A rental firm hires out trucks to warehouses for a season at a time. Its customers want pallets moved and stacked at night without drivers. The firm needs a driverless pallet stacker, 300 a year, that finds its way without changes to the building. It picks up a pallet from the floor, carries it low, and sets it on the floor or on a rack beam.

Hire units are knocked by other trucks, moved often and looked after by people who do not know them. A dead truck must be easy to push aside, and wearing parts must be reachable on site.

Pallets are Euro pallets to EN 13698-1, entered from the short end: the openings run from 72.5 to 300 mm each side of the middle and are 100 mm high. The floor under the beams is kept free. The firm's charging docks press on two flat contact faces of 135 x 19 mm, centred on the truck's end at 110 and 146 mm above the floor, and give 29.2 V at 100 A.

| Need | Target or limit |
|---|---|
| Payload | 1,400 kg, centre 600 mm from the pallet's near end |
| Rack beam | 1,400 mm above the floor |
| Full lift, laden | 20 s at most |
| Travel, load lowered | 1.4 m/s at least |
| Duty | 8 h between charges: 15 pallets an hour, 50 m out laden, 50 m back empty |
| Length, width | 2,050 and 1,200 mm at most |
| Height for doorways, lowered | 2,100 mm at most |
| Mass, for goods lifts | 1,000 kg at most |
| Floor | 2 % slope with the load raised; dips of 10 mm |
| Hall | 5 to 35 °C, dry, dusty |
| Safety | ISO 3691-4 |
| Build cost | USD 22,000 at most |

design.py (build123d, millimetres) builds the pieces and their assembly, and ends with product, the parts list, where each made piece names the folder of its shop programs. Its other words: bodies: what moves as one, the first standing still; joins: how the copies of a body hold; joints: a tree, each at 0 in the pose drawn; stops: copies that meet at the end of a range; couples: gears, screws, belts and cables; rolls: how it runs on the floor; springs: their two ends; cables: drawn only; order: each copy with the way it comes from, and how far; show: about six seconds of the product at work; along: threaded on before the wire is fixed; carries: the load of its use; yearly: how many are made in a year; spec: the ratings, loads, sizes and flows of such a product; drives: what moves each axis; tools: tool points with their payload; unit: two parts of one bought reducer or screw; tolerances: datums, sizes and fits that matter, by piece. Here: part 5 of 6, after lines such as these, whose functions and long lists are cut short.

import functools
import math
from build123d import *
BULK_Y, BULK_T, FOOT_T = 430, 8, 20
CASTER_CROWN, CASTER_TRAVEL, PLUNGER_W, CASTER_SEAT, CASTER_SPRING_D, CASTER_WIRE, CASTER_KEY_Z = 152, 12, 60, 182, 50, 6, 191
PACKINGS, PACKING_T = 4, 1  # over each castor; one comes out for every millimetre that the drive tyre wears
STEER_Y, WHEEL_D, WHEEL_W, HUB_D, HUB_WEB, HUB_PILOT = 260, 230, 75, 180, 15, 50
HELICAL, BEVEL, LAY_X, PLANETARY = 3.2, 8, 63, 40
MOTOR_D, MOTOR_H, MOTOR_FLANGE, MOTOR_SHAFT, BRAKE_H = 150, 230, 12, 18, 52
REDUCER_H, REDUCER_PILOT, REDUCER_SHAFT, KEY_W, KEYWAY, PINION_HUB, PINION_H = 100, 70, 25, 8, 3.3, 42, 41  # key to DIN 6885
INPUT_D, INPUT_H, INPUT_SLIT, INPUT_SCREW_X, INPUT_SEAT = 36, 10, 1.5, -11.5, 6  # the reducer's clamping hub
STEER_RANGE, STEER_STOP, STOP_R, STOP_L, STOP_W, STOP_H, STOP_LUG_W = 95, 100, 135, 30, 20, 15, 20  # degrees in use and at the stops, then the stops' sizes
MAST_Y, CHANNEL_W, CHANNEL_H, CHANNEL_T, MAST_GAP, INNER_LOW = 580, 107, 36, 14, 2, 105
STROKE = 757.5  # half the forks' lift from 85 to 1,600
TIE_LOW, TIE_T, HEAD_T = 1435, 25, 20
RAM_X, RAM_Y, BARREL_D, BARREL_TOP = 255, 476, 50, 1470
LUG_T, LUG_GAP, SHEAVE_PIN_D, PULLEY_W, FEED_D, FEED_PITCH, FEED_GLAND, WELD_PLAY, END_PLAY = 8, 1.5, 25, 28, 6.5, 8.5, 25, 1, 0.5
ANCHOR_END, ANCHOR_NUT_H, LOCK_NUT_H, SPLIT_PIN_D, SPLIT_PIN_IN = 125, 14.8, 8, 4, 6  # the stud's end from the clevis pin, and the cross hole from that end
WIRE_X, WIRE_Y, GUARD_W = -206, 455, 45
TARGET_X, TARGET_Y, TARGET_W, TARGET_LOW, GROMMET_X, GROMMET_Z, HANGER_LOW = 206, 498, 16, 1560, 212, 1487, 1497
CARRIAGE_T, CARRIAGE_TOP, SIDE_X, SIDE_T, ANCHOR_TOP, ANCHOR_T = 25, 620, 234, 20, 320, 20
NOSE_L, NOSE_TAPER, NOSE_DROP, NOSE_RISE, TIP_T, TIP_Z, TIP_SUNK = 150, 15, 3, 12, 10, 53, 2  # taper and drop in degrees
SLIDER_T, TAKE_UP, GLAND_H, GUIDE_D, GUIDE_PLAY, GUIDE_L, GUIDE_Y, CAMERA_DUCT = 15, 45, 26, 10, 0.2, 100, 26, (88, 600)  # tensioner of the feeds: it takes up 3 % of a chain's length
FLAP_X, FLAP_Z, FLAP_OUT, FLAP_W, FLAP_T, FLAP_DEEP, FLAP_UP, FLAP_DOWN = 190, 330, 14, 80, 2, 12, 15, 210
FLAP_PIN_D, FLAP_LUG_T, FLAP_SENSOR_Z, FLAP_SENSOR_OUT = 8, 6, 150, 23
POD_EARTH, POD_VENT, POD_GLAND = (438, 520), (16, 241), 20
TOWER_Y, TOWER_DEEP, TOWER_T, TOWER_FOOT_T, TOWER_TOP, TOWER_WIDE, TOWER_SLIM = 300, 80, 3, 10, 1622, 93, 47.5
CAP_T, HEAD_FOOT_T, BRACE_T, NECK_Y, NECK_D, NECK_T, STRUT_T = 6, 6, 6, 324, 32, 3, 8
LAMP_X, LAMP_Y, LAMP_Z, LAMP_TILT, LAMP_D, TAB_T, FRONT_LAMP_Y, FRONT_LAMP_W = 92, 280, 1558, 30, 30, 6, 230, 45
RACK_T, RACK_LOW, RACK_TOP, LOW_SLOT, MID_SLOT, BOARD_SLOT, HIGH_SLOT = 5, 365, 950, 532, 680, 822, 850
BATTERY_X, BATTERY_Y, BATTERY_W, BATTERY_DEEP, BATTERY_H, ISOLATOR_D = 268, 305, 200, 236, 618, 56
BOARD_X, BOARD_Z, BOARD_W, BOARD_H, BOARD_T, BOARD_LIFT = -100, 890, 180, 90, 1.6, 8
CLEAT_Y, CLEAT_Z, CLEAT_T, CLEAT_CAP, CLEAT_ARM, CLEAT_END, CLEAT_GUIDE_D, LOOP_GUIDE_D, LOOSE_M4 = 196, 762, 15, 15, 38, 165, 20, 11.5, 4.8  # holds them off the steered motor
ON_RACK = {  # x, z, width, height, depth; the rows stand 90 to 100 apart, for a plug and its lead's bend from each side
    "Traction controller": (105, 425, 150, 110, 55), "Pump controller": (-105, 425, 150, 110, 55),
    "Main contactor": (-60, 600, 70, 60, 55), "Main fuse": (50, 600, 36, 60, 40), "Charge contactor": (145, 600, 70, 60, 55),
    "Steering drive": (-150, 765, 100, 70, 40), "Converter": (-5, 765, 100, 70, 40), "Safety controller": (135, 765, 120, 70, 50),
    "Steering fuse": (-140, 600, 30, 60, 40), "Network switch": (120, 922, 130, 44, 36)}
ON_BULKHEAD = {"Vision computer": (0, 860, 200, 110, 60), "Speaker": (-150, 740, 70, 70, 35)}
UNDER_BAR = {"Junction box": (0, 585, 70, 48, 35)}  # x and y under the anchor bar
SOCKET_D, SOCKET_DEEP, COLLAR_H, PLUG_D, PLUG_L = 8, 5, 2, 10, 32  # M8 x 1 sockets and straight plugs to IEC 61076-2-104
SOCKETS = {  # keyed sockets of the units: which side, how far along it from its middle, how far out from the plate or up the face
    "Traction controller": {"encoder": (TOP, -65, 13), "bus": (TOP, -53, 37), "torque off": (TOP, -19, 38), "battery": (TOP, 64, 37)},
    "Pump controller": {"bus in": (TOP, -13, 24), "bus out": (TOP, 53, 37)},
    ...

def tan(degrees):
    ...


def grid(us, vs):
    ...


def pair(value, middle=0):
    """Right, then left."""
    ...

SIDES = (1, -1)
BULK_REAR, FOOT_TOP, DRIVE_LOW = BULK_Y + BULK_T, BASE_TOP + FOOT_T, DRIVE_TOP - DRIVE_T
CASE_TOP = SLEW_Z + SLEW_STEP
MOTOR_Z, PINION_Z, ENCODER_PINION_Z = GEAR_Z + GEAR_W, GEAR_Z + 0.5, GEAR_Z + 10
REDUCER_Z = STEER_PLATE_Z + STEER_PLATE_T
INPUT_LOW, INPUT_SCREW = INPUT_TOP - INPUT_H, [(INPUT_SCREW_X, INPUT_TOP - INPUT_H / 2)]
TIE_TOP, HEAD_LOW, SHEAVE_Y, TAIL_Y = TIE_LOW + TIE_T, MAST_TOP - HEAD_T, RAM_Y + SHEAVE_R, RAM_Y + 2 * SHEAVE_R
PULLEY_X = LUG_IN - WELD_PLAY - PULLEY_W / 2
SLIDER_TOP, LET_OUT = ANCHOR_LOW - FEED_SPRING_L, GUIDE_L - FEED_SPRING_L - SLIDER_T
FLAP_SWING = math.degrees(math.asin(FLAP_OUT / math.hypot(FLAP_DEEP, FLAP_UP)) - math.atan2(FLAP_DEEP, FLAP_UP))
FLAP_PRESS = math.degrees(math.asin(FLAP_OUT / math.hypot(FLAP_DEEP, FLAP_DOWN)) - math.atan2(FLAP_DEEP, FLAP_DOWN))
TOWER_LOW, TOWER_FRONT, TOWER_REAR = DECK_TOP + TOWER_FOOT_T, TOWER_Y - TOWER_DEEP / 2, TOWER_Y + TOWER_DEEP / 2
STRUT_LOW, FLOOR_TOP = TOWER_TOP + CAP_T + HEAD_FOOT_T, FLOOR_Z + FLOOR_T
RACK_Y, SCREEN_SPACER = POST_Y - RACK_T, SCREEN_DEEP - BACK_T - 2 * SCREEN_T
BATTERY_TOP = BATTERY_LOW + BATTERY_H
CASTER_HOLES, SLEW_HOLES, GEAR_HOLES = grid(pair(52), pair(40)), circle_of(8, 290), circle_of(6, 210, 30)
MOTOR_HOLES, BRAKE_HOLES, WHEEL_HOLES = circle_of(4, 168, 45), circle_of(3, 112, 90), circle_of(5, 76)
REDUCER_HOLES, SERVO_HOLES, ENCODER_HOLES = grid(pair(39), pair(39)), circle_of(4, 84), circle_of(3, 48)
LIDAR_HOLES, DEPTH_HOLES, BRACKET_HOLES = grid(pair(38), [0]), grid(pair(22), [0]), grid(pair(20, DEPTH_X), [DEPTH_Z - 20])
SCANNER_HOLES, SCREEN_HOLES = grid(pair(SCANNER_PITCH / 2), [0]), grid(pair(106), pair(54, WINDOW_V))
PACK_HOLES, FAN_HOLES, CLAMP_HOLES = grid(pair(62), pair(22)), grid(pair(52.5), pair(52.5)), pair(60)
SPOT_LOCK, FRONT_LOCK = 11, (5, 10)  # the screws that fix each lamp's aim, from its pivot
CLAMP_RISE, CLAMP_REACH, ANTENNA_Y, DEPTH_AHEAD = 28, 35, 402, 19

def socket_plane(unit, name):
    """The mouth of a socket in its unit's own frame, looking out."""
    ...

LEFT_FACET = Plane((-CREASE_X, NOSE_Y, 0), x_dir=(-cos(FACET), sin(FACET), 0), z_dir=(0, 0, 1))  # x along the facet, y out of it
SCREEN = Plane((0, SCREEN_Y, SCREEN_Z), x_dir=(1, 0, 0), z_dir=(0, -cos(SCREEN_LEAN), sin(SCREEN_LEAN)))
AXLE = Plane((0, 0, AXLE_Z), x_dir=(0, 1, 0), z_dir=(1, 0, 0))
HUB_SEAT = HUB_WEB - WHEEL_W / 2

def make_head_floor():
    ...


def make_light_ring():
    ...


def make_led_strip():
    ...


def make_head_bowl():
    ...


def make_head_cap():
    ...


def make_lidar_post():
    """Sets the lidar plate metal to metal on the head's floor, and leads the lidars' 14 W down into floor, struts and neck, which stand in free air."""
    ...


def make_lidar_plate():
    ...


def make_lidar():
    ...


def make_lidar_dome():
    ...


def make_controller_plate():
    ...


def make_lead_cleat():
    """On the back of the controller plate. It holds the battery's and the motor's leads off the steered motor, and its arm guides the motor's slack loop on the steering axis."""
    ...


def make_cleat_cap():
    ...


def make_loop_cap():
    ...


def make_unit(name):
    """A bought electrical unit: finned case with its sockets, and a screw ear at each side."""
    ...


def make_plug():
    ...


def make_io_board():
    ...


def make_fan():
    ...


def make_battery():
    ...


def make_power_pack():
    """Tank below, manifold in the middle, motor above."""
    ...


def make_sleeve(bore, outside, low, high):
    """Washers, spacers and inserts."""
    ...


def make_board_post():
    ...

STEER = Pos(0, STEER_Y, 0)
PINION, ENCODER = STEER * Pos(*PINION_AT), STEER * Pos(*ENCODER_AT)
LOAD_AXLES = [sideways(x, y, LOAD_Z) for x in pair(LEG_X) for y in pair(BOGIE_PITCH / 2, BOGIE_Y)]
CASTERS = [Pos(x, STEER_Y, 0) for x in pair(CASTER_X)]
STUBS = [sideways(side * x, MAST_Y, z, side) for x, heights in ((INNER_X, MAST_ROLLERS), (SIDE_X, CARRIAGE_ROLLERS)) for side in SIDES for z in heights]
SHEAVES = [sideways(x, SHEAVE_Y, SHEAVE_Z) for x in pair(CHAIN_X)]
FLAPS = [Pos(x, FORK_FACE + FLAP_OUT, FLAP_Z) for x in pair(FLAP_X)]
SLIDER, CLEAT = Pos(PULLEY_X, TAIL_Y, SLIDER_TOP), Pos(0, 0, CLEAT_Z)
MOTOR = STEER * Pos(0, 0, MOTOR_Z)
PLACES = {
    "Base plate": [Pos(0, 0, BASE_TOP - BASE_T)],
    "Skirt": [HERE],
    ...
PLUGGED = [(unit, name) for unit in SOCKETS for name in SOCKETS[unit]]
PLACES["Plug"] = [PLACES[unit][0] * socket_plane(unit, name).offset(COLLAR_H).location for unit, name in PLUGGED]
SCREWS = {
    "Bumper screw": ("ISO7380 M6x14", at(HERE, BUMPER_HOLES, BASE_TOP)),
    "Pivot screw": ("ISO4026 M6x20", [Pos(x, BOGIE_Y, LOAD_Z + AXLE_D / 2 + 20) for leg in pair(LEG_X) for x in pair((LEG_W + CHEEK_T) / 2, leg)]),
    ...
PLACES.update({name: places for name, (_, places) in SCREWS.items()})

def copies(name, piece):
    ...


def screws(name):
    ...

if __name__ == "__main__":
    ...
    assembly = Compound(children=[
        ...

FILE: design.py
        *copies("Neck liner", make_sleeve(23, NECK_D - 2 * NECK_T - 0.2, TOWER_TOP - 6, FLOOR_TOP)),  # Neck liner
        *copies("Head floor", make_head_floor()),  # Head floor
        *copies("Light ring", make_light_ring()),  # Light ring
        *copies("LED strip", make_led_strip()),  # LED strip
        *copies("Head bowl", make_head_bowl()),  # Head bowl
        *copies("Head cap", make_head_cap()),  # Head cap
        *copies("Cap insert", make_sleeve(4, 5, -8, 0)),  # Cap insert
        *copies("Lidar post", make_lidar_post()),  # Lidar post
        *copies("Lidar plate", make_lidar_plate()),  # Lidar plate
        *copies("Lidar", make_lidar()),  # Lidar
        *copies("Lidar dome", make_lidar_dome()),  # Lidar dome
        *copies("Controller plate", make_controller_plate()),  # Controller plate
        *copies("Lead cleat", make_lead_cleat()),  # Lead cleat
        *copies("Cleat cap", make_cleat_cap()),  # Cleat cap
        *copies("Loop cap", make_loop_cap()),  # Loop cap
        *copies("Traction controller", make_unit("Traction controller")),  # Traction controller
        *copies("Pump controller", make_unit("Pump controller")),  # Pump controller
        *copies("Main contactor", make_unit("Main contactor")),  # Main contactor
        *copies("Main fuse", make_unit("Main fuse")),  # Main fuse
        *copies("Charge contactor", make_unit("Charge contactor")),  # Charge contactor
        *copies("Steering drive", make_unit("Steering drive")),  # Steering drive
        *copies("Converter", make_unit("Converter")),  # Converter
        *copies("Safety controller", make_unit("Safety controller")),  # Safety controller
        *copies("Steering fuse", make_unit("Steering fuse")),  # Steering fuse
        *copies("Network switch", make_unit("Network switch")),  # Network switch
        *copies("Vision computer", make_unit("Vision computer")),  # Vision computer
        *copies("Speaker", make_unit("Speaker")),  # Speaker
        *copies("Plug", make_plug()),  # Plug
        *copies("IO board", make_io_board()),  # IO board
        *copies("Board post", make_board_post()),  # Board post
        *copies("Fan", make_fan()),  # Fan
        *copies("Battery", make_battery()),  # Battery
        *copies("Power pack", make_power_pack()),  # Power pack
        *screws("Bumper screw"),  # Bumper screw
        *screws("Pivot screw"),  # Pivot screw
        *screws("Caster screw"),  # Caster screw
        *screws("Bearing screw"),  # Bearing screw
        *screws("Slew screw"),  # Slew screw
        *screws("Gear screw"),  # Gear screw
        *screws("Wheel screw"),  # Wheel screw
        *screws("Motor screw"),  # Motor screw
        *screws("Brake screw"),  # Brake screw
        *screws("Motor encoder screw"),  # Motor encoder screw
        *screws("Pillar screw"),  # Pillar screw
        *screws("Reducer screw"),  # Reducer screw
        *screws("Servo screw"),  # Servo screw
        *screws("Hub screw"),  # Hub screw
        *screws("Angle encoder screw"),  # Angle encoder screw
        *screws("Pinion screw"),  # Pinion screw
        *screws("Encoder pinion screw"),  # Encoder pinion screw
        *screws("Barrel screw"),  # Barrel screw
        *screws("Rod screw"),  # Rod screw
        *screws("Block screw"),  # Block screw
        *screws("Wire encoder screw"),  # Wire encoder screw
        *screws("Junction screw"),  # Junction screw
        *screws("Pallet camera screw"),  # Pallet camera screw
        *screws("Hood screw"),  # Hood screw
        *screws("Cover rear screw"),  # Cover rear screw
        *screws("Cover top screw"),  # Cover top screw
        *screws("Service screw"),  # Service screw
        *screws("Camera pod screw"),  # Camera pod screw
        *screws("Charge housing screw"),  # Charge housing screw
        *screws("Strip screw"),  # Strip screw
        *screws("Terminal screw"),  # Terminal screw
        *screws("Insulator screw"),  # Insulator screw
        *screws("Low scanner screw"),  # Low scanner screw
        *screws("Level screw"),  # Level screw
        *screws("Earth screw"),  # Earth screw
        *screws("Pod scanner screw"),  # Pod scanner screw
        *screws("Pod screw"),  # Pod screw
        *screws("Tower screw"),  # Tower screw
        *screws("Hatch screw"),  # Hatch screw
        *screws("Brace screw"),  # Brace screw
        *screws("Lamp screw"),  # Lamp screw
        *screws("Yoke screw"),  # Yoke screw
        *screws("Aim screw"),  # Aim screw
        *screws("Depth camera screw"),  # Depth camera screw
        *screws("Bracket screw"),  # Bracket screw
        *screws("Bezel screw"),  # Bezel screw
        *screws("Screen screw"),  # Screen screw
        *screws("Head foot screw"),  # Head foot screw
        *screws("Head screw"),  # Head screw
        *screws("Lidar screw"),  # Lidar screw
        *screws("Plate screw"),  # Plate screw
        *screws("Unit screw"),  # Unit screw
        *screws("Cleat screw"),  # Cleat screw
        *screws("Loop screw"),  # Loop screw
        *screws("Bulkhead unit screw"),  # Bulkhead unit screw
        *screws("Board screw"),  # Board screw
        *screws("Fan screw"),  # Fan screw
        *screws("Slide screw"),  # Slide screw
        *screws("Clamp screw"),  # Clamp screw
        *screws("Battery screw"),  # Battery screw
        *screws("Pack screw"),  # Pack screw
    ])


# ---------------------------------------------------------------- the product

def every(*names):
    return [f"{name}-{k + 1}" for name in names for k in range(len(PLACES[name]))]


def some(name, *numbers):
    return [f"{name}-{k}" for k in numbers]


def made(material, finish, *names, **more):
    return {name: {"folder": name.lower().replace(" ", "_"), "material": material, "finish": finish, **more} for name in names}


def bought(what, finish, material, **parts):
    """The parts of one bought unit, each with its grams, or its grams and threads."""
    listed = {name.replace("_", " "): spec if isinstance(spec, tuple) else (spec, []) for name, spec in parts.items()}
    return {name: {"bought": what, "finish": finish, "material": material, "grams": grams, "threads": threads} for name, (grams, threads) in listed.items()}


COARSE = {3: 0.5, 4: 0.7, 5: 0.8, 6: 1, 8: 1.25, 10: 1.5, 16: 2}


def tapped(d, points, start, end, pitch=None, male=False, plane=Plane.XY):
    spot = lambda *local: list(plane.from_local_coords(local))
    return [{"male": male, "d": d, "pitch": pitch or COARSE[d], "from": spot(u, v, start), "to": spot(u, v, end)} for u, v in points]


def stem(d, start, end, pitch=None):
    return tapped(d, CENTRE, start, end, pitch, True)


def socketed(unit, grams):
    """An electrical unit's grams, with the threads of its sockets."""
    return grams, [thread for name in SOCKETS[unit] for thread in tapped(SOCKET_D, CENTRE, COLLAR_H, -SOCKET_DEEP, 1, plane=socket_plane(unit, name))]


def plugs_on(*units):
    return [k for k, (unit, _) in enumerate(PLUGGED, 1) if unit in units]


CENTRE = [(0, 0)]
S355, S235, DC01, C45, FREE_CUTTING, ALUMINIUM = "structural steel S355", "mild steel S235", "steel DC01", "steel C45", "free-cutting steel 11SMnPb30", "aluminium 6061-T6"
BLACK, GREY, PLASTIC, ZINC = "#2c2c2e paint", "#676d75 paint", "#262628 plastic", "zinc steel"
GEARBOX, TRACTION_MOTOR = "helical-bevel gearbox 25.6:1 for a 230 mm wheel, oil bath, tapered rollers, lip seal, steering stop lug", "three-phase traction motor 15 V 1.3 kW 3545 rpm"
WHEEL = "drive wheel 230 x 75, polyurethane on cast iron, 5 bolts, 900 kg"
CASTER, CHAIN = "sprung swivel castor 124 x 60, 249 high, polyurethane, 400 kg, 12 mm travel, 700 N preload, 33 N/mm", "leaf chain BL534 with cross-drilled M16 anchors"
CYLINDER, LIDAR = "single-acting hydraulic cylinder 40/32 x 757.5 with hose-burst valve, 20 MPa", "3D lidar 360 x 59 deg 7 W, powered over Ethernet"

PIECES = {
    **made(S355, BLACK, "Base plate", "Side bar", "Foot plate", "Bulkhead", "Drive plate", "Deck", "Mast wing", "Hood lug", "Leg", "Leg cheek", "Outer rail", "Inner rail",
           "Tie rib", "Gusset", "Mast head", "Lower tie", "Sheave lug", "Wire hanger", "Roller stub", "Roller plate", "Anchor bar", "Fork", "Fork doubler",
           "Fork nose", "Pallet rest", "Flap lug", "Leg tie", "Leg haunch", "Steering stop", "Anchor boss"),
    **made(S355, BLACK, "Cross tie", threads=tapped(18, [(TARGET_X, TARGET_Y)], 0, TIE_T, 1) + tapped(FEED_GLAND, [(PULLEY_X, RAM_Y)], 0, TIE_T, 1.5)),
    **made(S355, BLACK, "Carriage plate", threads=tapped(18, grid(pair(FLAP_X), [FLAP_SENSOR_Z]), 0, CARRIAGE_T, 1)),
    **made(S355, BLACK, "Tip plate", threads=tapped(18, [(0, TIP_Z)], 0, TIP_T, 1)),
    **made(S355, ZINC, "Bogie link", "Bearing plate", "Steering plate", "Stop block"),
    **made(S235, BLACK, "Skirt", "Post", "Battery tray", "Bumper rail", "Wire guard", "Fascia", "Sensor target", "Scanner shelf", "Scanner guard", "Pod wall", "Pod roof",
           "Pod floor", "Pod shield", "Tower foot", "Tower shell", "Tower back", "Tower cap", "Tower brace", "Lamp tab", "Screen stay", "Screen back", "Screen bezel",
           "Lamp yoke", "Camera bracket", "Scanner back", "Scanner shield", "Conduit"),
    **made(S235, ZINC, "Battery clamp"),
    **made(DC01, ZINC, "Caster packing"),
    **made(DC01, BLACK, "Right cover", "Left cover", "Service cover", "Charge housing", "Charge lid", "Screen rim", "Screen face", "Tower hatch"),
    **made(DC01, "#c9cbcd paint", "Flap"),
    **made(C45, "blackened steel", "Load axle", "Bogie pivot", "Sheave", "Long sheave pin", "Short sheave pin", "Encoder pinion"),
    **made("alloy steel 42CrMo4", "blackened steel", "Ring gear", "Steering pinion"),  # cut from quenched and tempered stock
    **made(FREE_CUTTING, ZINC, "Pillar", "Bearing spacer"),
    **made("spring steel", "steel", "Flap spring", "Feed spring"),
    **made(ALUMINIUM, "aluminium", "Controller plate", "Lidar plate", "Lidar post"),
    **made("acetal (POM)", PLASTIC, "Cable pulley", "Insulator", "Side pad", "Slide strip", "Lead cleat", "Cleat cap", "Loop cap"),
    **made("acetal (POM)", PLASTIC, "Feed slider", threads=tapped(FEED_GLAND, CENTRE, 0, SLIDER_T, 1.5)),
    **made("copper", "copper", "Charging strip", "Contact sleeve"),
    **made("ABS", GREY, "Hood"),
    **made("ABS", PLASTIC, "Hood hook", "Head cap"),
    **made("PA12", GREY, "Eye bezel"),
    **made("PA12", BLACK, "Head bowl"),
    **made(ALUMINIUM, BLACK, "Camera pod", "Head foot", "Head strut", "Head neck", "Head floor"),  # the head's frame is the lidars' heat sink
    **made("resin", "#10f0c0 plastic", "Light ring"),
    **made("FR4", "green plastic", "IO board"),
    **bought("push-on rubber safety switch edge 30 x 24, two-wire, 8k2 end resistor", "black rubber", "rubber EPDM", Safety_edge=1400),
    **bought("pallet-truck load roller 80 x 70, polyurethane on steel", "#c8742a plastic", "steel", Load_roller=950),
    **bought(CASTER, ZINC, "steel", Caster_mount=2200, Caster_plunger=1000, Caster_spring=200, Caster_fork=2100),
    **bought(CASTER, "#c8742a plastic", "steel", Caster_wheel=1900),
    **bought(GEARBOX, "dark grey paint", "cast iron", Gear_case=(21000, tapped(10, GEAR_HOLES, CASE_TOP, CASE_TOP - 22))),
    **bought(GEARBOX, "steel", "steel", Input_pinion=400, Lay_shaft=1500, Wheel_shaft=(4400, tapped(10, WHEEL_HOLES, HUB_SEAT, HUB_SEAT + 12.5))),
    **bought(WHEEL, "dark grey paint", "cast iron", Wheel_centre=5200),
    **bought(WHEEL, "#303032 plastic", "TPU", Drive_tyre=1500),  # cast polyurethane
    **bought("sealed four-point slewing bearing 170 x 320 x 35", "steel", "steel", Slewing_ring_outer=6200, Slewing_ring_inner=6400),
    **bought(TRACTION_MOTOR, "aluminium", "aluminium", Traction_stator=(13500, tapped(6, BRAKE_HOLES, MOTOR_H, MOTOR_H - 14))),
    **bought(TRACTION_MOTOR, "steel", "steel", Traction_rotor=6000),
    **bought("spring-applied brake 16 N m 24 V 25 W with hand release", ZINC, "steel", Brake_magnet=(3000, tapped(4, grid(pair(36), [0]), BRAKE_H, BRAKE_H - 10)), Brake_disc=300),
    **bought("hollow-shaft safety encoder 24 V, SIL 2, two isolated outputs", PLASTIC, "aluminium", Motor_encoder=250),
    **bought("planetary gearbox 40:1, size 90, 25 mm shaft in tapered roller bearings, 6 kN radial, 130 N m peak", "blackened steel", "steel",
             Reducer_case=(2600, tapped(5, SERVO_HOLES, REDUCER_H, REDUCER_H - 12)), Planet_carrier=1200,
             Sun_gear=(120, tapped(4, INPUT_SCREW, -INPUT_SLIT / 2, -12, plane=Plane.XZ))),
    **bought("rubber blanking plug for an 8 mm hole", "black rubber", "rubber", Access_plug=1),
    **bought("servo motor 24 V 400 W 1.27 N m 3000 rpm with encoder", BLACK, "aluminium", Steering_stator=1200, Steering_rotor=450),
    **bought("multi-turn absolute safety encoder 58 mm 24 V, SIL 2, two isolated outputs", "aluminium", "aluminium", Angle_encoder=(300, tapped(4, ENCODER_HOLES, 0, 9)), Encoder_shaft=40),
    **bought("sealed mast roller bearing 35 x 77.7 x 20.5", "steel", "steel", Roller_race=100, Mast_roller=440),
    **bought("sealed ball bearing 6305-2RS, 25 x 62 x 17", "steel", "steel", Sheave_bearing_inner=60, Sheave_bearing_outer=170),
    **bought(CHAIN, "blackened steel", "steel", Chain_head=(380, stem(16, -ANCHOR_END, -22)), Chain_tail=(900, stem(16, -ANCHOR_END, -22))),
    **bought(CYLINDER, BLACK, "steel", Cylinder_barrel=9500),
    **bought(CYLINDER, "chrome", "steel", Piston_rod=(7200, tapped(10, CENTRE, HEAD_LOW, HEAD_LOW - 25))),
    **bought("polyurethane buffer pad 60 x 12 x 10", "yellow plastic", "rubber", Buffer=9),
    **bought("draw-wire safety encoder 2.5 m 24 V, SIL 2, two isolated outputs, CANopen", "aluminium", "aluminium", Wire_encoder=650),  # 1,113 to 1,871 of it are out
    **bought("slit rubber grommet 7 x 14 x 6", "black rubber", "rubber", Grommet=2),
    **bought("slit rubber grommet 4 x 16 x 2", "black rubber", "rubber", Cover_grommet=2),
    **bought("slit rubber grommet 11 x 14 x 3", "black rubber", "rubber", Tower_grommet=1),
    **bought("rubber grommet 18 x 24 x 3", "black rubber", "rubber", Screen_grommet=3),
    **bought("rubber grommet 39 x 44 x 8", "black rubber", "rubber", Bulkhead_grommet=8),
    **bought("rubber grommet 39 x 44 x 20", "black rubber", "rubber", Floor_grommet=12),
    **bought("slit rubber grommet 7 x 14 x 25", "black rubber", "rubber", Drop_grommet=4),
    **bought("rubber grommet 20 x 24 x 20", "black rubber", "rubber", Carriage_grommet=5),
    **bought("rubber grommet 18 x 24 x 4", "black rubber", "rubber", Lidar_grommet=3),
    **bought("oblong rubber grommet 176 x 28 x 5", "black rubber", "rubber", Slot_grommet=9),
    **bought("oblong rubber grommet 120 x 62 x 10", "black rubber", "rubber", Deck_grommet=11),
    **bought("nylon tube 26 x 23", PLASTIC, "PA6", Neck_liner=24),
    **bought("two-hole right-angle cable lug, 25 mm2, M5", "nickel", "copper", Cable_lug=20),
    **bought("rubber bush 16 x 28 x 6, 60 Shore A", "black rubber", "rubber", Brace_bush=6),
    **bought("spacer 16 x 8.4 x 14", ZINC, "steel", Brace_sleeve=16),
    **bought("shoulder screw ISO 7379 10 x 100, M8", "blackened steel", "steel", Slider_guide=(75, stem(8, -13, 0))),
    **bought("keyed M8 plug 10 x 32, moulded on its lead", PLASTIC, "PA6", Plug=(5, stem(SOCKET_D, -6, 0, 1))),
    **bought("cable gland M20x1.5 with a slit insert, which lets a plug of 10 through", PLASTIC, "PA6", Cable_gland=(10, stem(POD_GLAND, -9, 0, 1.5))),
    **bought("cable gland M25x1.5 with a slit insert for three cables of 6.5", PLASTIC, "PA6", Feed_gland=(18, stem(FEED_GLAND, -10, 0, 1.5))),
    **bought("keyed M12 plug and socket in a self-adhesive clip", PLASTIC, "PA6", Coupler=25),
    **bought("photoelectric sensor M18x1 24 V PNP", PLASTIC, "brass", Mast_sensor=(60, stem(18, -60, 0, 1)), Tip_sensor=(60, stem(18, -60, 0, 1))),
    **bought("inductive sensor M18x1 24 V PNP, non-flush, 20 mm range", "nickel", "brass", Flap_sensor=(60, stem(18, -60, 0, 1))),  # the flap moves from 29 to 5 off it
    **bought("thin nut M18x1", "nickel", "brass", Sensor_nut=(7, tapped(18, CENTRE, 0, 4, 1))),
    **bought("junction box for four 24 V sensors, with a shielded Ethernet feed-through", PLASTIC, "PA6", Junction_box=socketed("Junction box", 140)),
    **bought("fisheye camera module 20 mm 12 V 1 W", "black plastic", "aluminium", Fisheye_camera=16),
    **bought("emergency stop button 22 mm, two opening contacts, 24 V", "#b8282c plastic", "PA6", Stop_button=(45, stem(22, -16, 0, 1))),
    **bought("lit push button 22 mm 24 V, blue", "#1c5a80 plastic", "stainless steel 304", Start_button=(30, stem(22, -14, 0, 1))),
    **bought("push button 22 mm 24 V, stainless", "stainless steel", "stainless steel 304", Push_button=(30, stem(22, -14, 0, 1))),
    **bought("latching push button 22 mm 30 V 5 A, stainless", "stainless steel", "stainless steel 304", Power_button=(30, stem(22, -14, 0, 1))),
    **bought("Wi-Fi puck antenna, M22 stem", PLASTIC, "ABS", Antenna=(60, stem(22, -18, 0, 1))),
    **bought("panel nut M22x1", "nickel", "brass", Panel_nut=(9, tapped(22, CENTRE, 0, 5, 1))),
    **bought("safety laser scanner 275 deg 24 V 4 W", PLASTIC, "aluminium", Safety_scanner=(600, tapped(5, SCANNER_HOLES, 0, -12))),
    **bought("spacer ring 20 x 27 x 4", "steel", "steel", Axle_spacer=8),
    **bought("shim ring 25 x 32 x 1.5", "steel", "steel", Sheave_spacer=4),  # a pack of shims, chosen to suit the welded lugs
    **bought("clevis pin 8 x 84, grooved for an E-clip", ZINC, "steel", Flap_pin=35),
    **bought("spacer 10 x 5.3 x 20", ZINC, "steel", Pod_spacer=9),
    **bought("spacer 10 x 5.3 x 5", ZINC, "steel", Scanner_spacer=2),
    **bought("shim ring DIN 988 15 x 21 x 1", "steel", "steel", Pad_shim=1),
    **bought("conical spring washer DIN 6796 5", ZINC, "spring steel", Lug_washer=1),  # drawn pressed flat
    **bought("rubber washer 24 x 12 x 2", "black rubber", "rubber", Hood_spacer=1),
    **bought("spacer 12 x 8.4 x 6", ZINC, "steel", Hood_sleeve=3),
    **bought("large washer ISO 7093 8.4 x 24 x 2", "blackened steel", "steel", Hood_washer=6),
    **bought("LED line lamp 24 V 5 W", PLASTIC, "aluminium", Spot_lamp=(70, tapped(6, CENTRE, LAMP_D / 2, 0, plane=Plane.XZ) + tapped(4, [(0, -SPOT_LOCK)], LAMP_D / 2, 5, plane=Plane.XZ))),
    **bought("LED spot lamp 24 V 6 W", PLASTIC, "aluminium", Front_lamp=(140, [thread for d, points in ((5, CENTRE), (4, [FRONT_LOCK])) for side in SIDES
                                                                               for thread in tapped(d, points, side * FRONT_LAMP_W / 2, side * (FRONT_LAMP_W / 2 - 11), plane=Plane.YZ)])),
    **bought("depth camera 3 W, powered over Ethernet", "aluminium", "aluminium", Depth_camera=(80, tapped(4, DEPTH_HOLES, 0, 9))),
    **bought("touch display 8 inch 24 V 8 W", "#2f3032 plastic", "glass", Display=650),
    **bought("hexagon spacer M4 x 35, tapped through", "nickel", "brass", Screen_spacer=(9, tapped(4, CENTRE, 0, SCREEN_SPACER))),
    **bought("hexagon spacer M3 x 8, male and female", "nickel", "brass", Board_post=(2, tapped(3, CENTRE, BOARD_LIFT, 2) + stem(3, -5, 0))),
    **bought("green LED strip 24 V 5 W, self-adhesive", "white plastic", "silicone", LED_strip=14),
    **bought(LIDAR, "dark grey paint", "aluminium", Lidar=235),
    **bought(LIDAR, "#1f6f9e plastic", "glass", Lidar_dome=30),
    **bought("AC traction controller 24 V 250 A, CAN, key input with precharge, safe torque off", "aluminium", "aluminium", Traction_controller=socketed("Traction controller", 1500)),
    **bought("DC pump controller 24 V 250 A, CAN, key input with precharge, safe torque off", "aluminium", "aluminium", Pump_controller=socketed("Pump controller", 1400)),
    **bought("contactor 200 A, 24 V coil, mirror contact", PLASTIC, "PA6", Main_contactor=socketed("Main contactor", 480)),
    **bought("contactor 200 A, 24 V coil, mirror contact, fused voltage tap on one pole", PLASTIC, "PA6", Charge_contactor=socketed("Charge contactor", 480)),
    **bought("fuse 200 A in its holder", PLASTIC, "PA6", Main_fuse=130),
    **bought("fuse 40 A in its holder", PLASTIC, "PA6", Steering_fuse=60),
    **bought("servo drive 24 V 60 A peak, CAN, key input with precharge, safe torque off", "aluminium", "aluminium", Steering_drive=socketed("Steering drive", 380)),
    **bought("DC converter 18-36 V to 24 V 15 A, with remote on/off and fused terminals", "aluminium", "aluminium", Converter=socketed("Converter", 450)),
    **bought("safety controller 24 V, two channels, three encoder inputs, four relay outputs, Ethernet", "yellow plastic", "PC", Safety_controller=socketed("Safety controller", 320)),
    **bought("Ethernet switch 8 ports 24 V 5 W, with 60 W of power over Ethernet", "dark grey paint", "steel", Network_switch=socketed("Network switch", 420)),
    **bought("fanless vision computer 24 V 60 W with two CAN ports, powered camera ports, Wi-Fi and inertial unit", "dark grey paint", "aluminium", Vision_computer=socketed("Vision computer", 2100)),
    **bought("speaker 24 V 10 W", PLASTIC, "ABS", Speaker=socketed("Speaker", 220)),
    **bought("fan 120 x 25 24 V 3 W", PLASTIC, "PA6", Fan=160),
    **bought("lithium iron phosphate battery 25.6 V 200 Ah in a steel case, with protection, thermistors, 300 A fuse, CAN, isolator, fused service charge socket, grip and lifting eyes", BLACK, "steel",
             Battery=(60000, tapped(8, grid(CLAMP_HOLES, [BULK_Y - CLAMP_REACH - BATTERY_Y]), BATTERY_H, BATTERY_H - 16))),
    **bought("hydraulic power pack 24 V 2.2 kW 7.5 L/min, relief 17 MPa, proportional lowering valve, pressure sensor 0-10 V, tank with oil", "dark grey paint", "steel", Power_pack=22000),
    "Roller circlip": {"bought": "circlip DIN 471 35 x 1.5", "finish": "blackened steel", "material": "spring steel", "grams": 4, "flexible": True},
    "Pin circlip": {"bought": "circlip DIN 471 25 x 1.2", "finish": "blackened steel", "material": "spring steel", "grams": 2, "flexible": True},
    "Flap clip": {"bought": "DIN6799 6", "flexible": True},
    "Split pin": {"bought": "split pin ISO 1234 4 x 32", "finish": ZINC, "material": "steel", "grams": 3, "set": True},
    **{name: {"bought": size} for name, size in (
        ("Load bearing inner", "BEARING 6204"), ("Load bearing outer", "BEARING 6204"), ("Brace washer", "ISO7089 M8"), ("Pillar washer", "ISO7089 M10"), ("Strip washer", "ISO7089 M5"),
        ("Lug nut", "ISO4032 M5"), ("Insulator nut", "ISO4032 M4"), ("Brace nut", "ISO4032 M8"), ("Lock nut", "ISO4035 M16"), ("Bearing dowel", "ISO2338 10x30"),
        ("Anchor nut", "ISO4032 M16"), ("Strip nut", "ISO4032 M5"), ("Clinch nut", "CLINCH M5"), ("Flap stud", "STUD M5x12"), ("Cap insert", "INSERT M4x8"), ("Tower dowel", "ISO2338 8x20"))},
    **{name: {"bought": size, "finish": "blackened steel" if "7380" in size else ZINC} for name, (size, _) in SCREWS.items()},  # set with thread locker, but for those of covers and terminals
}

BODIES = {
    "chassis": ["Foot plate-1"],
    "drive unit": every("Gear case", "Slewing ring inner", "Ring gear", "Gear screw", "Traction stator", "Motor screw", "Brake magnet", "Brake screw", "Motor encoder", "Motor encoder screw"),
    "drive wheel": every("Wheel shaft", "Wheel centre", "Drive tyre", "Wheel screw"),
    "lay shaft": every("Lay shaft"),
    "traction rotor": every("Traction rotor", "Input pinion", "Brake disc"),
    "steering pinion": every("Steering pinion", "Planet carrier", "Pinion screw"),
    "steering rotor": every("Steering rotor", "Sun gear", "Hub screw"),
    "encoder pinion": every("Encoder pinion", "Encoder shaft", "Encoder pinion screw"),
    "inner mast": every("Inner rail", "Mast head", "Fascia", "Lower tie", "Sheave lug", "Wire hanger", "Sensor target", "Sheave bearing inner", "Sheave spacer", "Long sheave pin",
                        "Short sheave pin", "Pin circlip", "Piston rod", "Rod screw", "Stop block", "Block screw") + some("Buffer", 1, 2)
    + [copy for name in ("Roller stub", "Roller race", "Roller circlip", "Pad shim", "Side pad") for copy in some(name, 1, 2, 3, 4)],
    "carriage": every("Carriage plate", "Pallet rest", "Roller plate", "Anchor bar", "Fork", "Fork doubler", "Fork nose", "Conduit", "Tip plate", "Flap lug", "Flap pin", "Flap clip", "Flap spring", "Flap sensor", "Tip sensor",
                      "Junction box", "Junction screw", "Carriage grommet", "Pallet camera screw", "Chain tail", "Slider guide", "Feed spring") + some("Plug", *plugs_on(*UNDER_BAR))
    + some("Anchor nut", 5, 6, 7, 8) + some("Lock nut", 3, 4) + some("Split pin", 3, 4) + some("Sensor nut", 1, 2, 3, 4) + ["Depth camera-2"]
    + [copy for name in ("Roller stub", "Roller race", "Roller circlip", "Pad shim", "Side pad") for copy in some(name, 5, 6, 7, 8)],
    "cable pulley": every("Cable pulley"),
    "feed slider": ["Feed slider-1", "Feed gland-2"],
    **{f"mast roller {k}": some("Mast roller", k) for k in range(1, 9)},
    **{f"load roller {k}": some("Load roller", k) + some("Load bearing outer", 2 * k - 1, 2 * k) for k in range(1, 5)},
}
for k in (1, 2):
    two, four = (2 * k - 1, 2 * k), range(4 * k - 3, 4 * k + 1)
    BODIES.update({
        f"caster plunger {k}": some("Caster plunger", k),
        f"caster {k}": some("Caster fork", k), f"caster wheel {k}": some("Caster wheel", k), f"flap {k}": some("Flap", k) + some("Flap stud", k),
        f"sheave {k}": some("Sheave", k) + some("Sheave bearing outer", *two),
        f"bogie {k}": some("Bogie link", *two) + some("Load axle", *two) + some("Bearing spacer", *two) + some("Load bearing inner", *four) + some("Axle spacer", *four)})


def joined(how, first, second):
    """Joins each copy of the first list to its share of the second."""
    first, second = (every(x) if isinstance(x, str) else x for x in (first, second))
    return [[copy, second[k * len(second) // len(first)], how] for k, copy in enumerate(first)]


WELDS = [  # MIG fillets on plate, TIG on sheet and aluminium; the forks' heels and noses are welded through, and the noses ground flush
    ("Leg tie", "Foot plate"), ("Leg", "Leg tie"), ("Leg haunch", "Foot plate"), ("Leg haunch", "Leg"), ("Steering stop", "Drive plate"), ("Scanner back", "Skirt"), ("Scanner shield", "Skirt"),
    ("Leg", "Foot plate"), ("Leg cheek", "Leg"), ("Base plate", "Foot plate"), ("Side bar", "Foot plate"), ("Outer rail", "Foot plate"), ("Bulkhead", "Foot plate"),
    ("Mast wing", "Outer rail"), ("Mast wing", "Bulkhead"), ("Mast wing", "Foot plate"), ("Outer rail", "Cross tie"), ("Gusset", "Cross tie"), ("Wire guard", "Bulkhead"),
    ("Anchor boss", "Cross tie"), ("Tie rib", "Cross tie"), ("Tie rib", "Outer rail"), ("Pallet rest", "Carriage plate"), ("Pallet rest", "Fork"),
    ("Skirt", "Base plate"), ("Skirt", "Bulkhead"), ("Drive plate", "Skirt"), ("Drive plate", "Bulkhead"), ("Post", "Drive plate"), ("Post", "Deck"), ("Deck", "Bulkhead"),
    ("Hood lug", "Drive plate"), ("Battery tray", "Drive plate"), ("Scanner shelf", "Skirt"), ("Scanner guard", "Skirt"),
    ("Inner rail", "Lower tie"), ("Inner rail", "Mast head"), ("Fascia", "Mast head"), ("Sheave lug", "Mast head"), ("Wire hanger", "Mast head"), ("Sensor target", "Mast head"),
    (some("Roller stub", 1, 2, 3, 4), "Inner rail"), (some("Roller stub", 5, 6, 7, 8), "Roller plate"),
    ("Roller plate", "Carriage plate"), ("Roller plate", "Anchor bar"), ("Anchor bar", "Carriage plate"), ("Fork", "Carriage plate"), ("Fork doubler", "Fork"),
    ("Fork doubler", "Carriage plate"), ("Fork nose", "Fork"), ("Tip plate", "Fork nose"), ("Conduit", "Fork"), ("Flap lug", "Carriage plate"),
    ("Charge lid", "Charge housing"), ("Pod roof", "Pod wall"), ("Pod floor", "Pod wall"), ("Pod shield", "Pod wall"),
    ("Tower shell", "Tower foot"), ("Tower back", "Tower shell"), ("Tower cap", "Tower shell"), ("Tower brace", "Tower back"), ("Lamp tab", "Tower shell"), ("Lamp yoke", "Tower shell"),
    ("Screen stay", "Tower shell"), ("Screen stay", "Screen back"), ("Screen rim", "Screen face"),
    ("Head strut", "Head foot"), ("Head neck", "Head foot"), ("Head strut", "Head floor"), ("Head neck", "Head floor")]
PRESSED = [
    ("Load bearing outer", "Load roller"), ("Load axle", some("Bogie link", 1, 3)), ("Load axle", some("Bogie link", 2, 4)),
    ("Roller race", "Roller stub"), ("Side pad", "Roller stub"), ("Sheave bearing outer", "Sheave"), ("Tower dowel", "Deck"), ("Bearing dowel", "Drive plate"), ("Access plug", "Reducer case"),
    ("Traction rotor", "Input pinion"), ("Brake disc", "Traction rotor"),  # keyed push fits
    ("Flap stud", "Flap"), ("Clinch nut", ["Right cover-1", "Right cover-1", "Tower shell-1"]),  # clinched: the sheet flows into their undercuts
    ("Cap insert", "Head cap")]  # knurled, and melted in
CLAMPED = [("Steering rotor", "Sun gear")]  # 3 N m on the hub's screw, once the servo is screwed down
GLUED = [
    ("Hood hook", "Hood"), ("Eye bezel", "Hood"), ("Hood spacer", "Hood"), ("LED strip", "Head floor"), ("Neck liner", "Head neck"),
    ("Coupler", ["Bulkhead-1"] * 4 + ["Hood-1"]), ("Safety edge", "Bumper rail"), ("Buffer", ["Stop block-1", "Stop block-2", "Foot plate-1", "Foot plate-1"]),
    ("Fisheye camera", ["Eye bezel-1", "Camera pod-1", "Camera pod-2", "Head bowl-1"])]  # bedded in silicone, which lets a camera be changed
SNAPPED = [("Roller circlip", "Roller stub"), ("Pin circlip", ["Long sheave pin-1", "Short sheave pin-1"]), ("Flap clip", "Flap pin"),
           ("Grommet", ["Gusset-1", "Gusset-2", "Skirt-1"]), ("Cover grommet", ["Right cover-1", "Left cover-1"]), ("Tower grommet", "Tower shell"),
           ("Floor grommet", "Drive plate"), ("Deck grommet", "Deck"), ("Slot grommet", "Controller plate"),
           ("Drop grommet", "Cross tie"), ("Carriage grommet", "Anchor bar"), ("Lidar grommet", "Lidar plate"), ("Brace bush", "Tower brace"),
           ("Bulkhead grommet", "Bulkhead"), ("Screen grommet", ["Tower shell-1", "Screen back-1"])]

UP, DOWN, RIGHT, LEFT, FRONT, REAR = [0, 0, 1], [0, 0, -1], [1, 0, 0], [-1, 0, 0], [0, -1, 0], [0, 1, 0]


def hinge(name, on, place, axis, moves=None, **more):
    return {"name": name, "type": "hinge", "on": on, "moves": moves or name, "at": list(place.position), "axis": axis, **more}

JOINTS = [
    hinge("steering", "chassis", STEER * Pos(0, 0, CASE_TOP), UP, "drive unit", range=[-STEER_RANGE, STEER_RANGE]),
    hinge("traction", "drive unit", STEER * AXLE.location, RIGHT, "drive wheel"),
    {"name": "lift", "type": "slide", "on": "chassis", "moves": "inner mast", "at": [0, MAST_Y, INNER_LOW], "axis": UP, "range": [0, STROKE]},
    {"name": "forks", "type": "slide", "on": "inner mast", "moves": "carriage", "at": [0, MAST_Y, ANCHOR_TOP], "axis": UP, "range": [0, STROKE]},
    hinge("lay shaft", "drive unit", STEER * Pos(LAY_X, 0, WHEEL_D), UP),
    hinge("traction rotor", "drive unit", MOTOR, UP),
    hinge("steering pinion", "chassis", PINION * Pos(0, 0, REDUCER_Z), UP),
    hinge("steering rotor", "chassis", PINION * Pos(0, 0, REDUCER_Z + REDUCER_H), UP),
    hinge("encoder pinion", "chassis", ENCODER * Pos(0, 0, REDUCER_Z), UP),
    hinge("cable pulley", "inner mast", PLACES["Cable pulley"][0], RIGHT),
    {"name": "feed slider", "type": "slide", "on": "carriage", "moves": "feed slider", "at": list(SLIDER.position), "axis": UP, "range": [-LET_OUT, TAKE_UP], "holds_by": "load"},  # it hangs on the feeds
    *[hinge(f"sheave {k}", "inner mast", place, RIGHT) for k, place in enumerate(SHEAVES, 1)],
    *[hinge(f"mast roller {k}", "inner mast" if k < 5 else "carriage", place * Pos(0, 0, 10), RIGHT) for k, place in enumerate(STUBS, 1)],
    *[{"name": f"caster plunger {k}", "type": "slide", "on": "chassis", "moves": f"caster plunger {k}", "at": list(place.position), "axis": UP, "range": [0, CASTER_TRAVEL]}
      for k, place in enumerate(PLACES["Caster spring"], 1)],
    *[hinge(f"caster {k}", f"caster plunger {k}", place * Pos(0, 0, CASTER_CROWN + 14), UP) for k, place in enumerate(CASTERS, 1)],
    *[hinge(f"caster wheel {k}", f"caster {k}", place, RIGHT) for k, place in enumerate(PLACES["Caster wheel"], 1)],
    *[hinge(f"bogie {k}", "chassis", place, RIGHT, range=[-4, 4], holds_by="load") for k, place in enumerate(PLACES["Bogie pivot"], 1)],  # the floor, not a stop, ends their rocking
    *[hinge(f"load roller {k}", f"bogie {(k + 1) // 2}", place, RIGHT) for k, place in enumerate(LOAD_AXLES, 1)],
    *[hinge(f"flap {k}", "carriage", place, LEFT, range=[0, FLAP_SWING + FLAP_PRESS]) for k, place in enumerate(FLAPS, 1)],
]


def put(what, way=UP, travel=300):
    """One step: all copies of a piece, or the copies listed."""
    return {"put": every(what) if what in list(PLACES) else [what] if isinstance(what, str) else what, "from": list(way), "travel": travel}


def led(what, *moves):
    """One step along several straight moves, from its place outward."""
    return {"put": put(what)["put"], "path": [list(move) for move in moves]}


def outward(name, travel=60, numbers=None, way=1, partner=None):
    """Copies that come in along their own axes: a step for each direction."""
    steps = {}
    for k in numbers or range(1, len(PLACES[name]) + 1):
        axis = tuple(round(way * v, 4) + 0.0 for v in Plane(PLACES[name][k - 1]).z_dir)
        steps.setdefault(axis, []).append([f"{name}-{k}"] + ([f"{partner}-{k}"] if partner else []))
    return [put(step, axis, travel) for axis, sets in steps.items() for step in (sets if partner else [sum(sets, [])])]


def driven(*names):
    return [step for name in names for step in outward(name, float(SCREWS[name][0].rpartition("x")[2]) + 15)]


def plugged(units, *approach):
    """The plugs of these units: brought in front of their sockets, and screwed home."""
    return [led(step["put"], Vector(step["from"]) * PLUG_WAY, *approach) for step in outward("Plug", PLUG_WAY, plugs_on(*units))]


def apart(name, travel=200):
    """A right and a left copy, each from its own side."""
    return [put(f"{name}-1", RIGHT, travel), put(f"{name}-2", LEFT, travel)]


def group(name, *steps):
    return {"group": name, "steps": list(steps)}


def rollers(*numbers):
    return [*outward("Roller race", 40, numbers, partner="Mast roller"), *outward("Roller circlip", 30, numbers), *outward("Pad shim", 30, numbers), *outward("Side pad", 30, numbers)]


def bogie(k):
    steps = []
    for n in (2 * k - 1, 2 * k):
        bearing = lambda m: some("Load bearing inner", m) + some("Load bearing outer", m)
        steps += [group(f"load roller {n}", put(f"Load roller-{n}"), put(bearing(2 * n - 1), RIGHT, 40), put(f"Bearing spacer-{n}", LEFT, 80), put(bearing(2 * n), LEFT, 40),
                        put(f"Load axle-{n}", RIGHT, 120), put(f"Axle spacer-{2 * n - 1}", RIGHT, 30), put(f"Axle spacer-{2 * n}", LEFT, 30))]
    return [*steps, group(f"bogie {k}", put(f"Bogie link-{2 * k}"), put(f"@load roller {2 * k - 1}", RIGHT, 40), put(f"@load roller {2 * k}", RIGHT, 40), put(f"Bogie link-{2 * k - 1}", RIGHT, 40)),
            put(f"@bogie {k}", UP, 120), put(f"Bogie pivot-{k}", RIGHT if k == 1 else LEFT, 150)]


def sheave(k):
    bearing = lambda m: some("Sheave bearing inner", m) + some("Sheave bearing outer", m)
    return group(f"sheave {k}", put(f"Sheave-{k}"), put(bearing(2 * k - 1), RIGHT, 40), put(bearing(2 * k), LEFT, 40), put(f"Sheave spacer-{2 * k - 1}", RIGHT, 20), put(f"Sheave spacer-{2 * k}", LEFT, 20))


def fitted_cover(k, name, *more):
    way = RIGHT if k == 1 else LEFT
    return group(name.lower(), put(name), *more, put(f"Stop button-{k}", UP, 70), put(f"Panel nut-{k}", DOWN, 60), *outward("Cover grommet", 20, [k]),
                 put(f"Camera pod-{k}", way, 40), *outward("Camera pod screw", 25, (2 * k - 1, 2 * k)), put(f"Fisheye camera-{k + 1}", way, 40))


FACING, BACKING, OFF_FACET, PLUG_WAY = list(SCREEN.z_dir), list(-SCREEN.z_dir), list(LEFT_FACET.y_dir), 12
ORDER = [  # each weldment is powder-coated before anything is fitted to it
    # chassis and outer mast, welded in a jig
    put("Foot plate"), put("Leg", DOWN), put("Leg tie", DOWN), put("Leg haunch", DOWN), put(some("Leg cheek", 1, 3), RIGHT, 60), put(some("Leg cheek", 2, 4), LEFT, 60),
    put("Base plate", DOWN), put("Outer rail"),
    put("Bulkhead", FRONT, 500), *apart("Mast wing"), put("Side bar"), put("Cross tie", FRONT), put("Anchor boss", DOWN, 70), put("Tie rib", FRONT), put("Gusset", FRONT), put("Wire guard", REAR),
    put("Skirt", FRONT, 450), put("Drive plate", UP, 800), put("Steering stop", DOWN), put("Post"), put("Deck"), put("Hood lug"), put("Battery tray", UP, 60),
    *[put(name, OFF_FACET, 150) for name in ("Scanner back", "Scanner shield", "Scanner shelf", "Scanner guard")],
    *[step for name in ("Bulkhead grommet", "Floor grommet", "Drop grommet", "Deck grommet") for step in outward(name, 40)], put("Feed gland-1", UP, 40),
    put("Slide strip", UP, 60), *driven("Slide screw"), put(some("Coupler", 1, 2, 3, 4), FRONT, 40),
    # running gear
    *bogie(1), *bogie(2), *driven("Pivot screw"),
    *[put(some("Caster packing", k, k + PACKINGS), DOWN) for k in range(1, PACKINGS + 1)],
    *[put([f"Caster {part}-{k}" for part in ("mount", "plunger", "spring", "fork", "wheel")], DOWN) for k in (1, 2)], *driven("Caster screw"),
    put("Bearing dowel", UP, 40), led("Bearing plate", [0, 0, 100], [32, 0, 0], [0, -500, 0]), *driven("Bearing screw"),
    led(every("Slewing ring outer", "Slewing ring inner"), [0, 0, 120], [0, -500, 0]), led("Slew screw", [0, 0, 120], [0, -500, 0]),
    group("gearbox", put(every("Gear case", "Input pinion", "Lay shaft", "Wheel shaft")), put(every("Wheel centre", "Drive tyre"), LEFT, 100), *driven("Wheel screw")),
    put("@gearbox", DOWN, 350), led("Ring gear", [0, 0, 80], [0, -500, 0]), *driven("Gear screw"),
    group("traction motor", put(every("Traction stator", "Traction rotor")), put(every("Brake magnet", "Brake disc"), UP, 100), *driven("Brake screw"),
          put("Motor encoder", UP, 40), *driven("Motor encoder screw")),
    led("@traction motor", [0, 0, 90], [550, 0, 0]), led("Motor screw", [0, 0, 350], [550, 0, 0]),  # through the battery's bay, so the controller plate stays wired when they are changed
    group("steering drive", put("Steering plate"), put(every("Reducer case", "Planet carrier", "Sun gear"), UP, 80), *outward("Reducer screw", 130),
          put(every("Steering stator", "Steering rotor"), UP, 50), *driven("Servo screw"), *outward("Hub screw", 70), *outward("Access plug", 20),
          put(every("Angle encoder", "Encoder shaft"), UP, 200), *driven("Angle encoder screw"),
          put("Steering pinion", DOWN, 60), *driven("Pinion screw"), put("Encoder pinion", DOWN, 50), *driven("Encoder pinion screw")),
    put("Pillar", UP, 100), led("@steering drive", [0, 0, 70], [0, 8, 0], [-400, 0, 0]), put("Pillar washer", UP, 20), *driven("Pillar screw"),
    # lift
    *[put(some("Cylinder barrel", k) + some("Piston rod", k), UP, 1700) for k in (1, 2)], *driven("Barrel screw"), *outward("Grommet", 20), *outward("Cable gland", 30), put(some("Buffer", 3, 4)),
    put(some("Anchor nut", 1, 3)), put("Chain head", UP, 250), put(some("Anchor nut", 2, 4), DOWN, 70), put(some("Lock nut", 1, 2), DOWN, 70), put(some("Split pin", 1, 2), FRONT, 40),
    put("Mast sensor", DOWN, 60), put("Sensor nut-5", DOWN, 70), put("Wire encoder", REAR), *driven("Wire encoder screw"),
    *[group(f"fork {k}", put(f"Fork-{k}"), put(f"Conduit-{k}", DOWN, 80), put(some("Fork doubler", 2 * k - 1, 2 * k), DOWN, 80), put(f"Fork nose-{k}", REAR, 40), put(f"Tip plate-{k}", DOWN, 80))
      for k in (1, 2)],
    *[group(f"flap {k}", put(f"Flap-{k}"), *outward("Flap stud", 30, [k], -1)) for k in (1, 2)],
    group("feed slider", put("Feed slider"), put("Feed gland-2", UP, 30)),
    group("carriage", put("Carriage plate"), put("Anchor bar", FRONT), put("Roller plate", FRONT), *outward("Roller stub", 40, (5, 6, 7, 8)), put("@fork 1", REAR), put("@fork 2", REAR),
          put("Pallet rest", UP, 700), put("Flap lug", REAR), *rollers(5, 6, 7, 8), put("Flap sensor", REAR, 100), put(some("Sensor nut", 1, 2), FRONT, 60), put("Tip sensor", REAR, 180), put(some("Sensor nut", 3, 4), FRONT, 75),
          put("Flap spring", REAR, 60), put("@flap 1", REAR, 60), put("@flap 2", REAR, 60), *outward("Flap pin", 100, way=-1), put("Flap clip", UP, 30),
          put("Carriage grommet", UP, 40), put("Depth camera-2", REAR, 80), *driven("Pallet camera screw"), put("Junction box", DOWN, 60), *driven("Junction screw"),
          *plugged(UNDER_BAR, [0, 0, -300]), put("Feed spring", DOWN, 100), put("@feed slider", DOWN, 100), *outward("Slider guide", 120),
          put(some("Anchor nut", 5, 7)), put("Chain tail", UP, 400), put(some("Anchor nut", 6, 8), DOWN, 70), put(some("Lock nut", 3, 4), DOWN, 70), put(some("Split pin", 3, 4), FRONT, 40)),
    sheave(1), sheave(2),
    group("mast head", put("Mast head"), put("Sheave lug", DOWN)),  # welded first, and bored in line while both ends of the pins' axis are open
    group("inner mast", put("@mast head"), put("Wire hanger", DOWN), put("Sensor target", DOWN), put("Inner rail", DOWN), put("Fascia", FRONT), put("Lower tie", FRONT),
          *outward("Roller stub", 40, (1, 2, 3, 4)), *rollers(1, 2, 3, 4), *outward("Stop block", 40), *driven("Block screw"), put("Buffer-1", LEFT, 60), put("Buffer-2", RIGHT, 60),
          put("@sheave 1", DOWN, 150), put("@sheave 2", DOWN, 150), put("Cable pulley", DOWN, 150), put("Long sheave pin", LEFT, 110), put("Short sheave pin", RIGHT, 80),
          *outward("Pin circlip", 20), put("@carriage", DOWN, 900)),
    put("@inner mast", UP, 1700), *driven("Rod screw"),
    # hydraulics and electrics
    put(every(*ON_BULKHEAD), FRONT, 450), *outward("Bulkhead unit screw", 450), put("Fan", FRONT, 450), *driven("Fan screw"), *plugged(ON_BULKHEAD, [0, -450, 0]),
    put("Power pack", LEFT), *outward("Pack screw", 450),
    put("Antenna", UP, 60), put("Panel nut-6", DOWN, 20),
    put("Battery", RIGHT), put("Battery clamp", RIGHT), *driven("Clamp screw", "Battery screw"),
    group("controller plate", put("Controller plate"), *outward("Slot grommet", 20), put(every(*ON_RACK), FRONT, 80), *driven("Unit screw"), put("Board post", FRONT, 20), put("IO board", FRONT, 30), *driven("Board screw"),
          put("Lead cleat", REAR, 30), put("Cleat cap", REAR, 30), put("Loop cap", REAR, 30), *driven("Cleat screw", "Loop screw")),
    put("@controller plate", FRONT), *driven("Plate screw"), *plugged(ON_RACK, [0, -200, 0]),
    # tower, built on a bench
    group("screen", put("Screen face"), put("Screen rim-1", BACKING, 60), put("Screen rim-2", BACKING, 60), put(every("Start button", "Push button", "Power button"), FACING, 50),
          put(some("Panel nut", 3, 4, 5), BACKING, 60), put("Display", BACKING, 60), put("Screen bezel", FACING, 30), put("Screen spacer", BACKING, 60), *driven("Bezel screw")),
    group("lidars", put("Lidar plate"), put("Lidar grommet", UP, 20), *outward("Lidar", 60, partner="Lidar dome"), *driven("Lidar screw")),
    group("head cap", put("Head cap"), put("Cap insert", DOWN, 30)),
    group("head bowl", put("Head bowl"), put("Fisheye camera-4", REAR, 40)),
    group("head frame", put("Head foot"), put("Head neck"), put("Head strut"), put("Head floor"), put("Neck liner")),
    group("depth camera", put("Camera bracket"), put("Depth camera-1", UP, 40), *driven("Depth camera screw")),
    group("tower shell", put("Tower shell"), put(some("Clinch nut", 5, 6), REAR, 20)),
    group("tower", put("Tower foot"), put("@tower shell"), put("Tower back", REAR), put("Tower cap"), put("Tower brace", REAR), *apart("Lamp tab"), put("Lamp yoke", FRONT),
          put("Screen stay", FRONT), put("Screen back", FACING), *outward("Tower grommet", 12), *outward("Screen grommet", 12), put("Brace bush", UP, 20), put("Spot lamp", REAR), *driven("Lamp screw"), put("Front lamp", FRONT), *driven("Yoke screw", "Aim screw"),
          put("@depth camera", FRONT), *driven("Bracket screw"), put("@head frame"), *driven("Head foot screw"), put("LED strip"), put("Light ring"), put("@head bowl"), put("Lidar post"),
          put("@lidars"), put("@head cap"), *driven("Head screw"), put("Tower hatch", REAR, 40), *driven("Hatch screw")),
    put("Tower dowel", UP, 30), led("@tower", [0, 0, 20], [0, -600, 0]), put("Brace sleeve", UP, 30), *driven("Tower screw", "Brace screw"), put("Brace washer", DOWN, 30), put("Brace nut", DOWN, 30),
    put("@screen", FACING), *driven("Screen screw"),
    # bumper, charging block, scanners and covers
    put("Bumper rail", FRONT, 700), *driven("Bumper screw"), put("Safety edge", FRONT, 700),
    group("charging contacts", put("Insulator"), put("Charging strip", FRONT, 30), *driven("Strip screw", "Terminal screw"),
          *[put(name, REAR, 30) for name in ("Strip washer", "Strip nut", "Contact sleeve", "Cable lug", "Lug washer", "Lug nut")]),
    group("charging block", put("Charge housing"), put("Charge lid"), put("@charging contacts", FRONT, 40), *driven("Insulator screw"), put("Insulator nut", REAR, 30)),
    put("@charging block", FRONT), *driven("Charge housing screw"),
    put("Safety scanner-1", OFF_FACET), put("Scanner spacer", OFF_FACET, 100), *outward("Low scanner screw", 70), *driven("Level screw"),
    group("pod", put("Pod wall"), put("Pod shield", LEFT), put("Pod roof"), put("Pod floor", DOWN), put("Safety scanner-2", LEFT), put("Pod spacer", LEFT), *driven("Pod scanner screw", "Earth screw")),
    put("@pod", RIGHT), *driven("Pod screw"),
    fitted_cover(1, "Right cover", put(some("Clinch nut", 1, 2, 3, 4), LEFT, 20), put("Service cover", RIGHT, 40), *driven("Service screw")), fitted_cover(2, "Left cover"),
    led("@right cover", [0, 0, 40], [300, 0, 0]), led("@left cover", [0, 0, 40], [-300, 0, 0]), *driven("Cover rear screw", "Cover top screw"),
    group("hood", put("Hood"), put("Hood hook", REAR), put("Eye bezel", FRONT, 40), put("Fisheye camera-1", REAR, 40), put("Hood spacer", REAR, 30), put("Coupler-5", REAR, 30)),
    led("@hood", [0, 0, 11], [0, -400, 0]), put("Hood sleeve", FRONT, 30), put("Hood washer", FRONT, 30), *driven("Hood screw"),
]

# Supply rails
#   B+   battery, 25.6 V, 180 A while it lifts and travels: from its own 300 A fuse and its isolator, turned by hand from outside, by 35 mm2 through the cleat to the main fuse, 200 A,
#        which every branch lies behind. The main contactor passes it to the pump and traction controllers, and through a 40 A fuse to the steering drive.
#        The strips reach the fuse through the charge contactor (29.2 V, 100 A, 25 mm2). B- returns from all of them by the controllers' link.
#        A flat battery is woken and charged where the truck stands, by a hand charger in its service socket, which needs no contactor and no logic.
#   KEY  B+ from ahead of the main contactor, fused at 5 A on the converter, through the latching power button. It turns the converter on, and feeds the key inputs of the
#        three drives: their logic and encoders stay alive through a stop, and their capacitors are precharged before the contactor closes. Off, the truck draws nothing.
#   24 V converter, 15 A: safety controller, IO board, network switch, computer, display, scanners, sensors.
#        The switch powers both lidars and the pallet camera over Ethernet (17 W of 60); the computer's ports power the other cameras.
#   SAFE 24 V, 1.5 A each, through four relay outputs of the safety controller: the coils of the main and the charge contactor, the brake's coil and the lowering valve.
#        A stop also takes the torque off all three drives by their own inputs, so it cuts them twice, applies the brake and holds the load, whatever the software does.
#        The reset button ends a stop, once the contactor's mirror contact shows that it has opened.
#        The charge contactor closes only while the truck stands and its tap finds the dock's voltage on the strips. The drives get their torque back only when its
#        mirror contact shows it open and the tap finds the strips dead, so a welded contact keeps the truck at the dock.
#        To push the truck, the reset button is held with a stop pressed: that opens the brake alone. With dead electrics, two screws on the brake do it.
# Data
#   CAN 1, with a terminator at each end: computer, IO board, steering drive, pump controller, traction controller, battery. From drive to drive its lead also carries KEY and torque off.
#   CAN 2: computer, wire encoder.
#   Ethernet, through the switch: computer, safety controller, lidars, pallet camera. By it the safety controller reports flaps, tips and warning fields, which slow or end a move without a stop.
# Loads and inputs
#   traction motor: three 25 mm2 phases to the traction controller, in a slack loop from the cleat's arm; pump motor: two 25 mm2 leads to the pump controller; steering servo: steering drive
#   motor encoder and angle encoder: one output each to their drive, the other to the safety controller, which switches the scanners' fields and limits speed by them
#   wire encoder: one output to the computer, the other to the safety controller, which checks it against the mast sensor on every lift. With the forks over 300, a slack wire,
#   or the two at odds, it holds the truck to 0.3 m/s: under 0.01 g in the tightest curve, where it heels at 0.05 g
#   stop buttons, reset button, safety edge, scanners, mast sensor, flap and tip sensors: safety controller
#   brake, lowering valve, lamps, fan: a low-side output each on the IO board; start button and pressure sensor: its inputs
#   pressure sensor: 1,400 kg stand at 12.5 MPa and rise at 14.1, with seals, sheaves, rollers (0.9 in all) and hoses (0.2 MPa). Over 15.3 MPa (110 % load) for half a second,
#   it ends lifting. Empty forks sink at 1.2 MPa; under 0.8 they have come to rest on something, and the valve shuts before the chains go slack
#   other cameras, display, speaker, antenna: computer
# All but the heavy power leads have several cores. Each ends in a keyed plug, and runs straight through it before it bends. Sensors, scanners, encoders, cameras, lamps and
# antenna come with a fixed tail, whose plug passes every hole on its way; the grommets and glands that are narrower than the plug are slit.
# Hood and covers part from the harness at couplers. The board's plugs, ties, braided sleeving, hose fittings and the lugs on bought units are left out
PORT_Y, NEAR_Y, PLUG_Y, BACK_Y, LANE_Y, OVER_RACK, RISER_Z = RACK_Y - 23, RACK_Y - 12, RACK_Y - 45, 168, 190, RACK_TOP + 18, TOWER_LOW + 60
OVER_BATTERY, OVER_CLEAT, UNDER_COMPUTER, BEFORE_COMPUTER, FEED_Y = BATTERY_TOP + 50, CLEAT_Z + CLEAT_T + 20, 755, 345, 385
BRAKE_TOP, GUARD_LEAD_X, GUARD_LEAD_Y = MOTOR_Z + MOTOR_H + BRAKE_H, WIRE_X - 15, BULK_REAR + 8  # the wire encoder's first lead is tied into the guard's corner


def cable(d, finish, *way, radius=None):
    """Corners (x, y, z), each on the body last named, rounded to this radius or to three diameters."""
    body, corners, through = "chassis", [], []
    for item in way:
        if isinstance(item, str):
            body = item
        else:
            corners.append((body, Vector(item)))
    for k, (body, point) in enumerate(corners):
        legs = [point - corners[k - 1][1]] * (k > 0) + [other - point for _, other in corners[k + 1:k + 2]]
        if len(legs) == 1 or legs[0].get_angle(legs[1]) < 1:
            through.append([body, list(point), list(legs[0].normalized())])
            continue
        room = min(legs[0].length / (2 - (k == 1)), legs[1].length / (2 - (k == len(corners) - 2))) - 0.5
        reach = min((radius or 3 * d + 1) * tan(legs[0].get_angle(legs[1]) / 2), room)
        through += [[body, list(point + leg.normalized() * reach * sign), list(leg.normalized())] for leg, sign in zip(legs, (-1, 1))]
    return {"d": d, "finish": finish, "through": through}


def lead(d, *way):
    return cable(d, "black rubber", *way)


def live(d, *way):
    return cable(d, "red rubber", *way)


def port(name, x, edge, to=None, y=PORT_Y):
    """From a stud at this x on the top (1) or bottom (-1) of a unit on the controller plate, up or down to a height."""
    _, z, _, height, _ = ON_RACK[name]
    return [(x, y, z + edge * height / 2)] + ([] if to is None else [(x, y, to)])
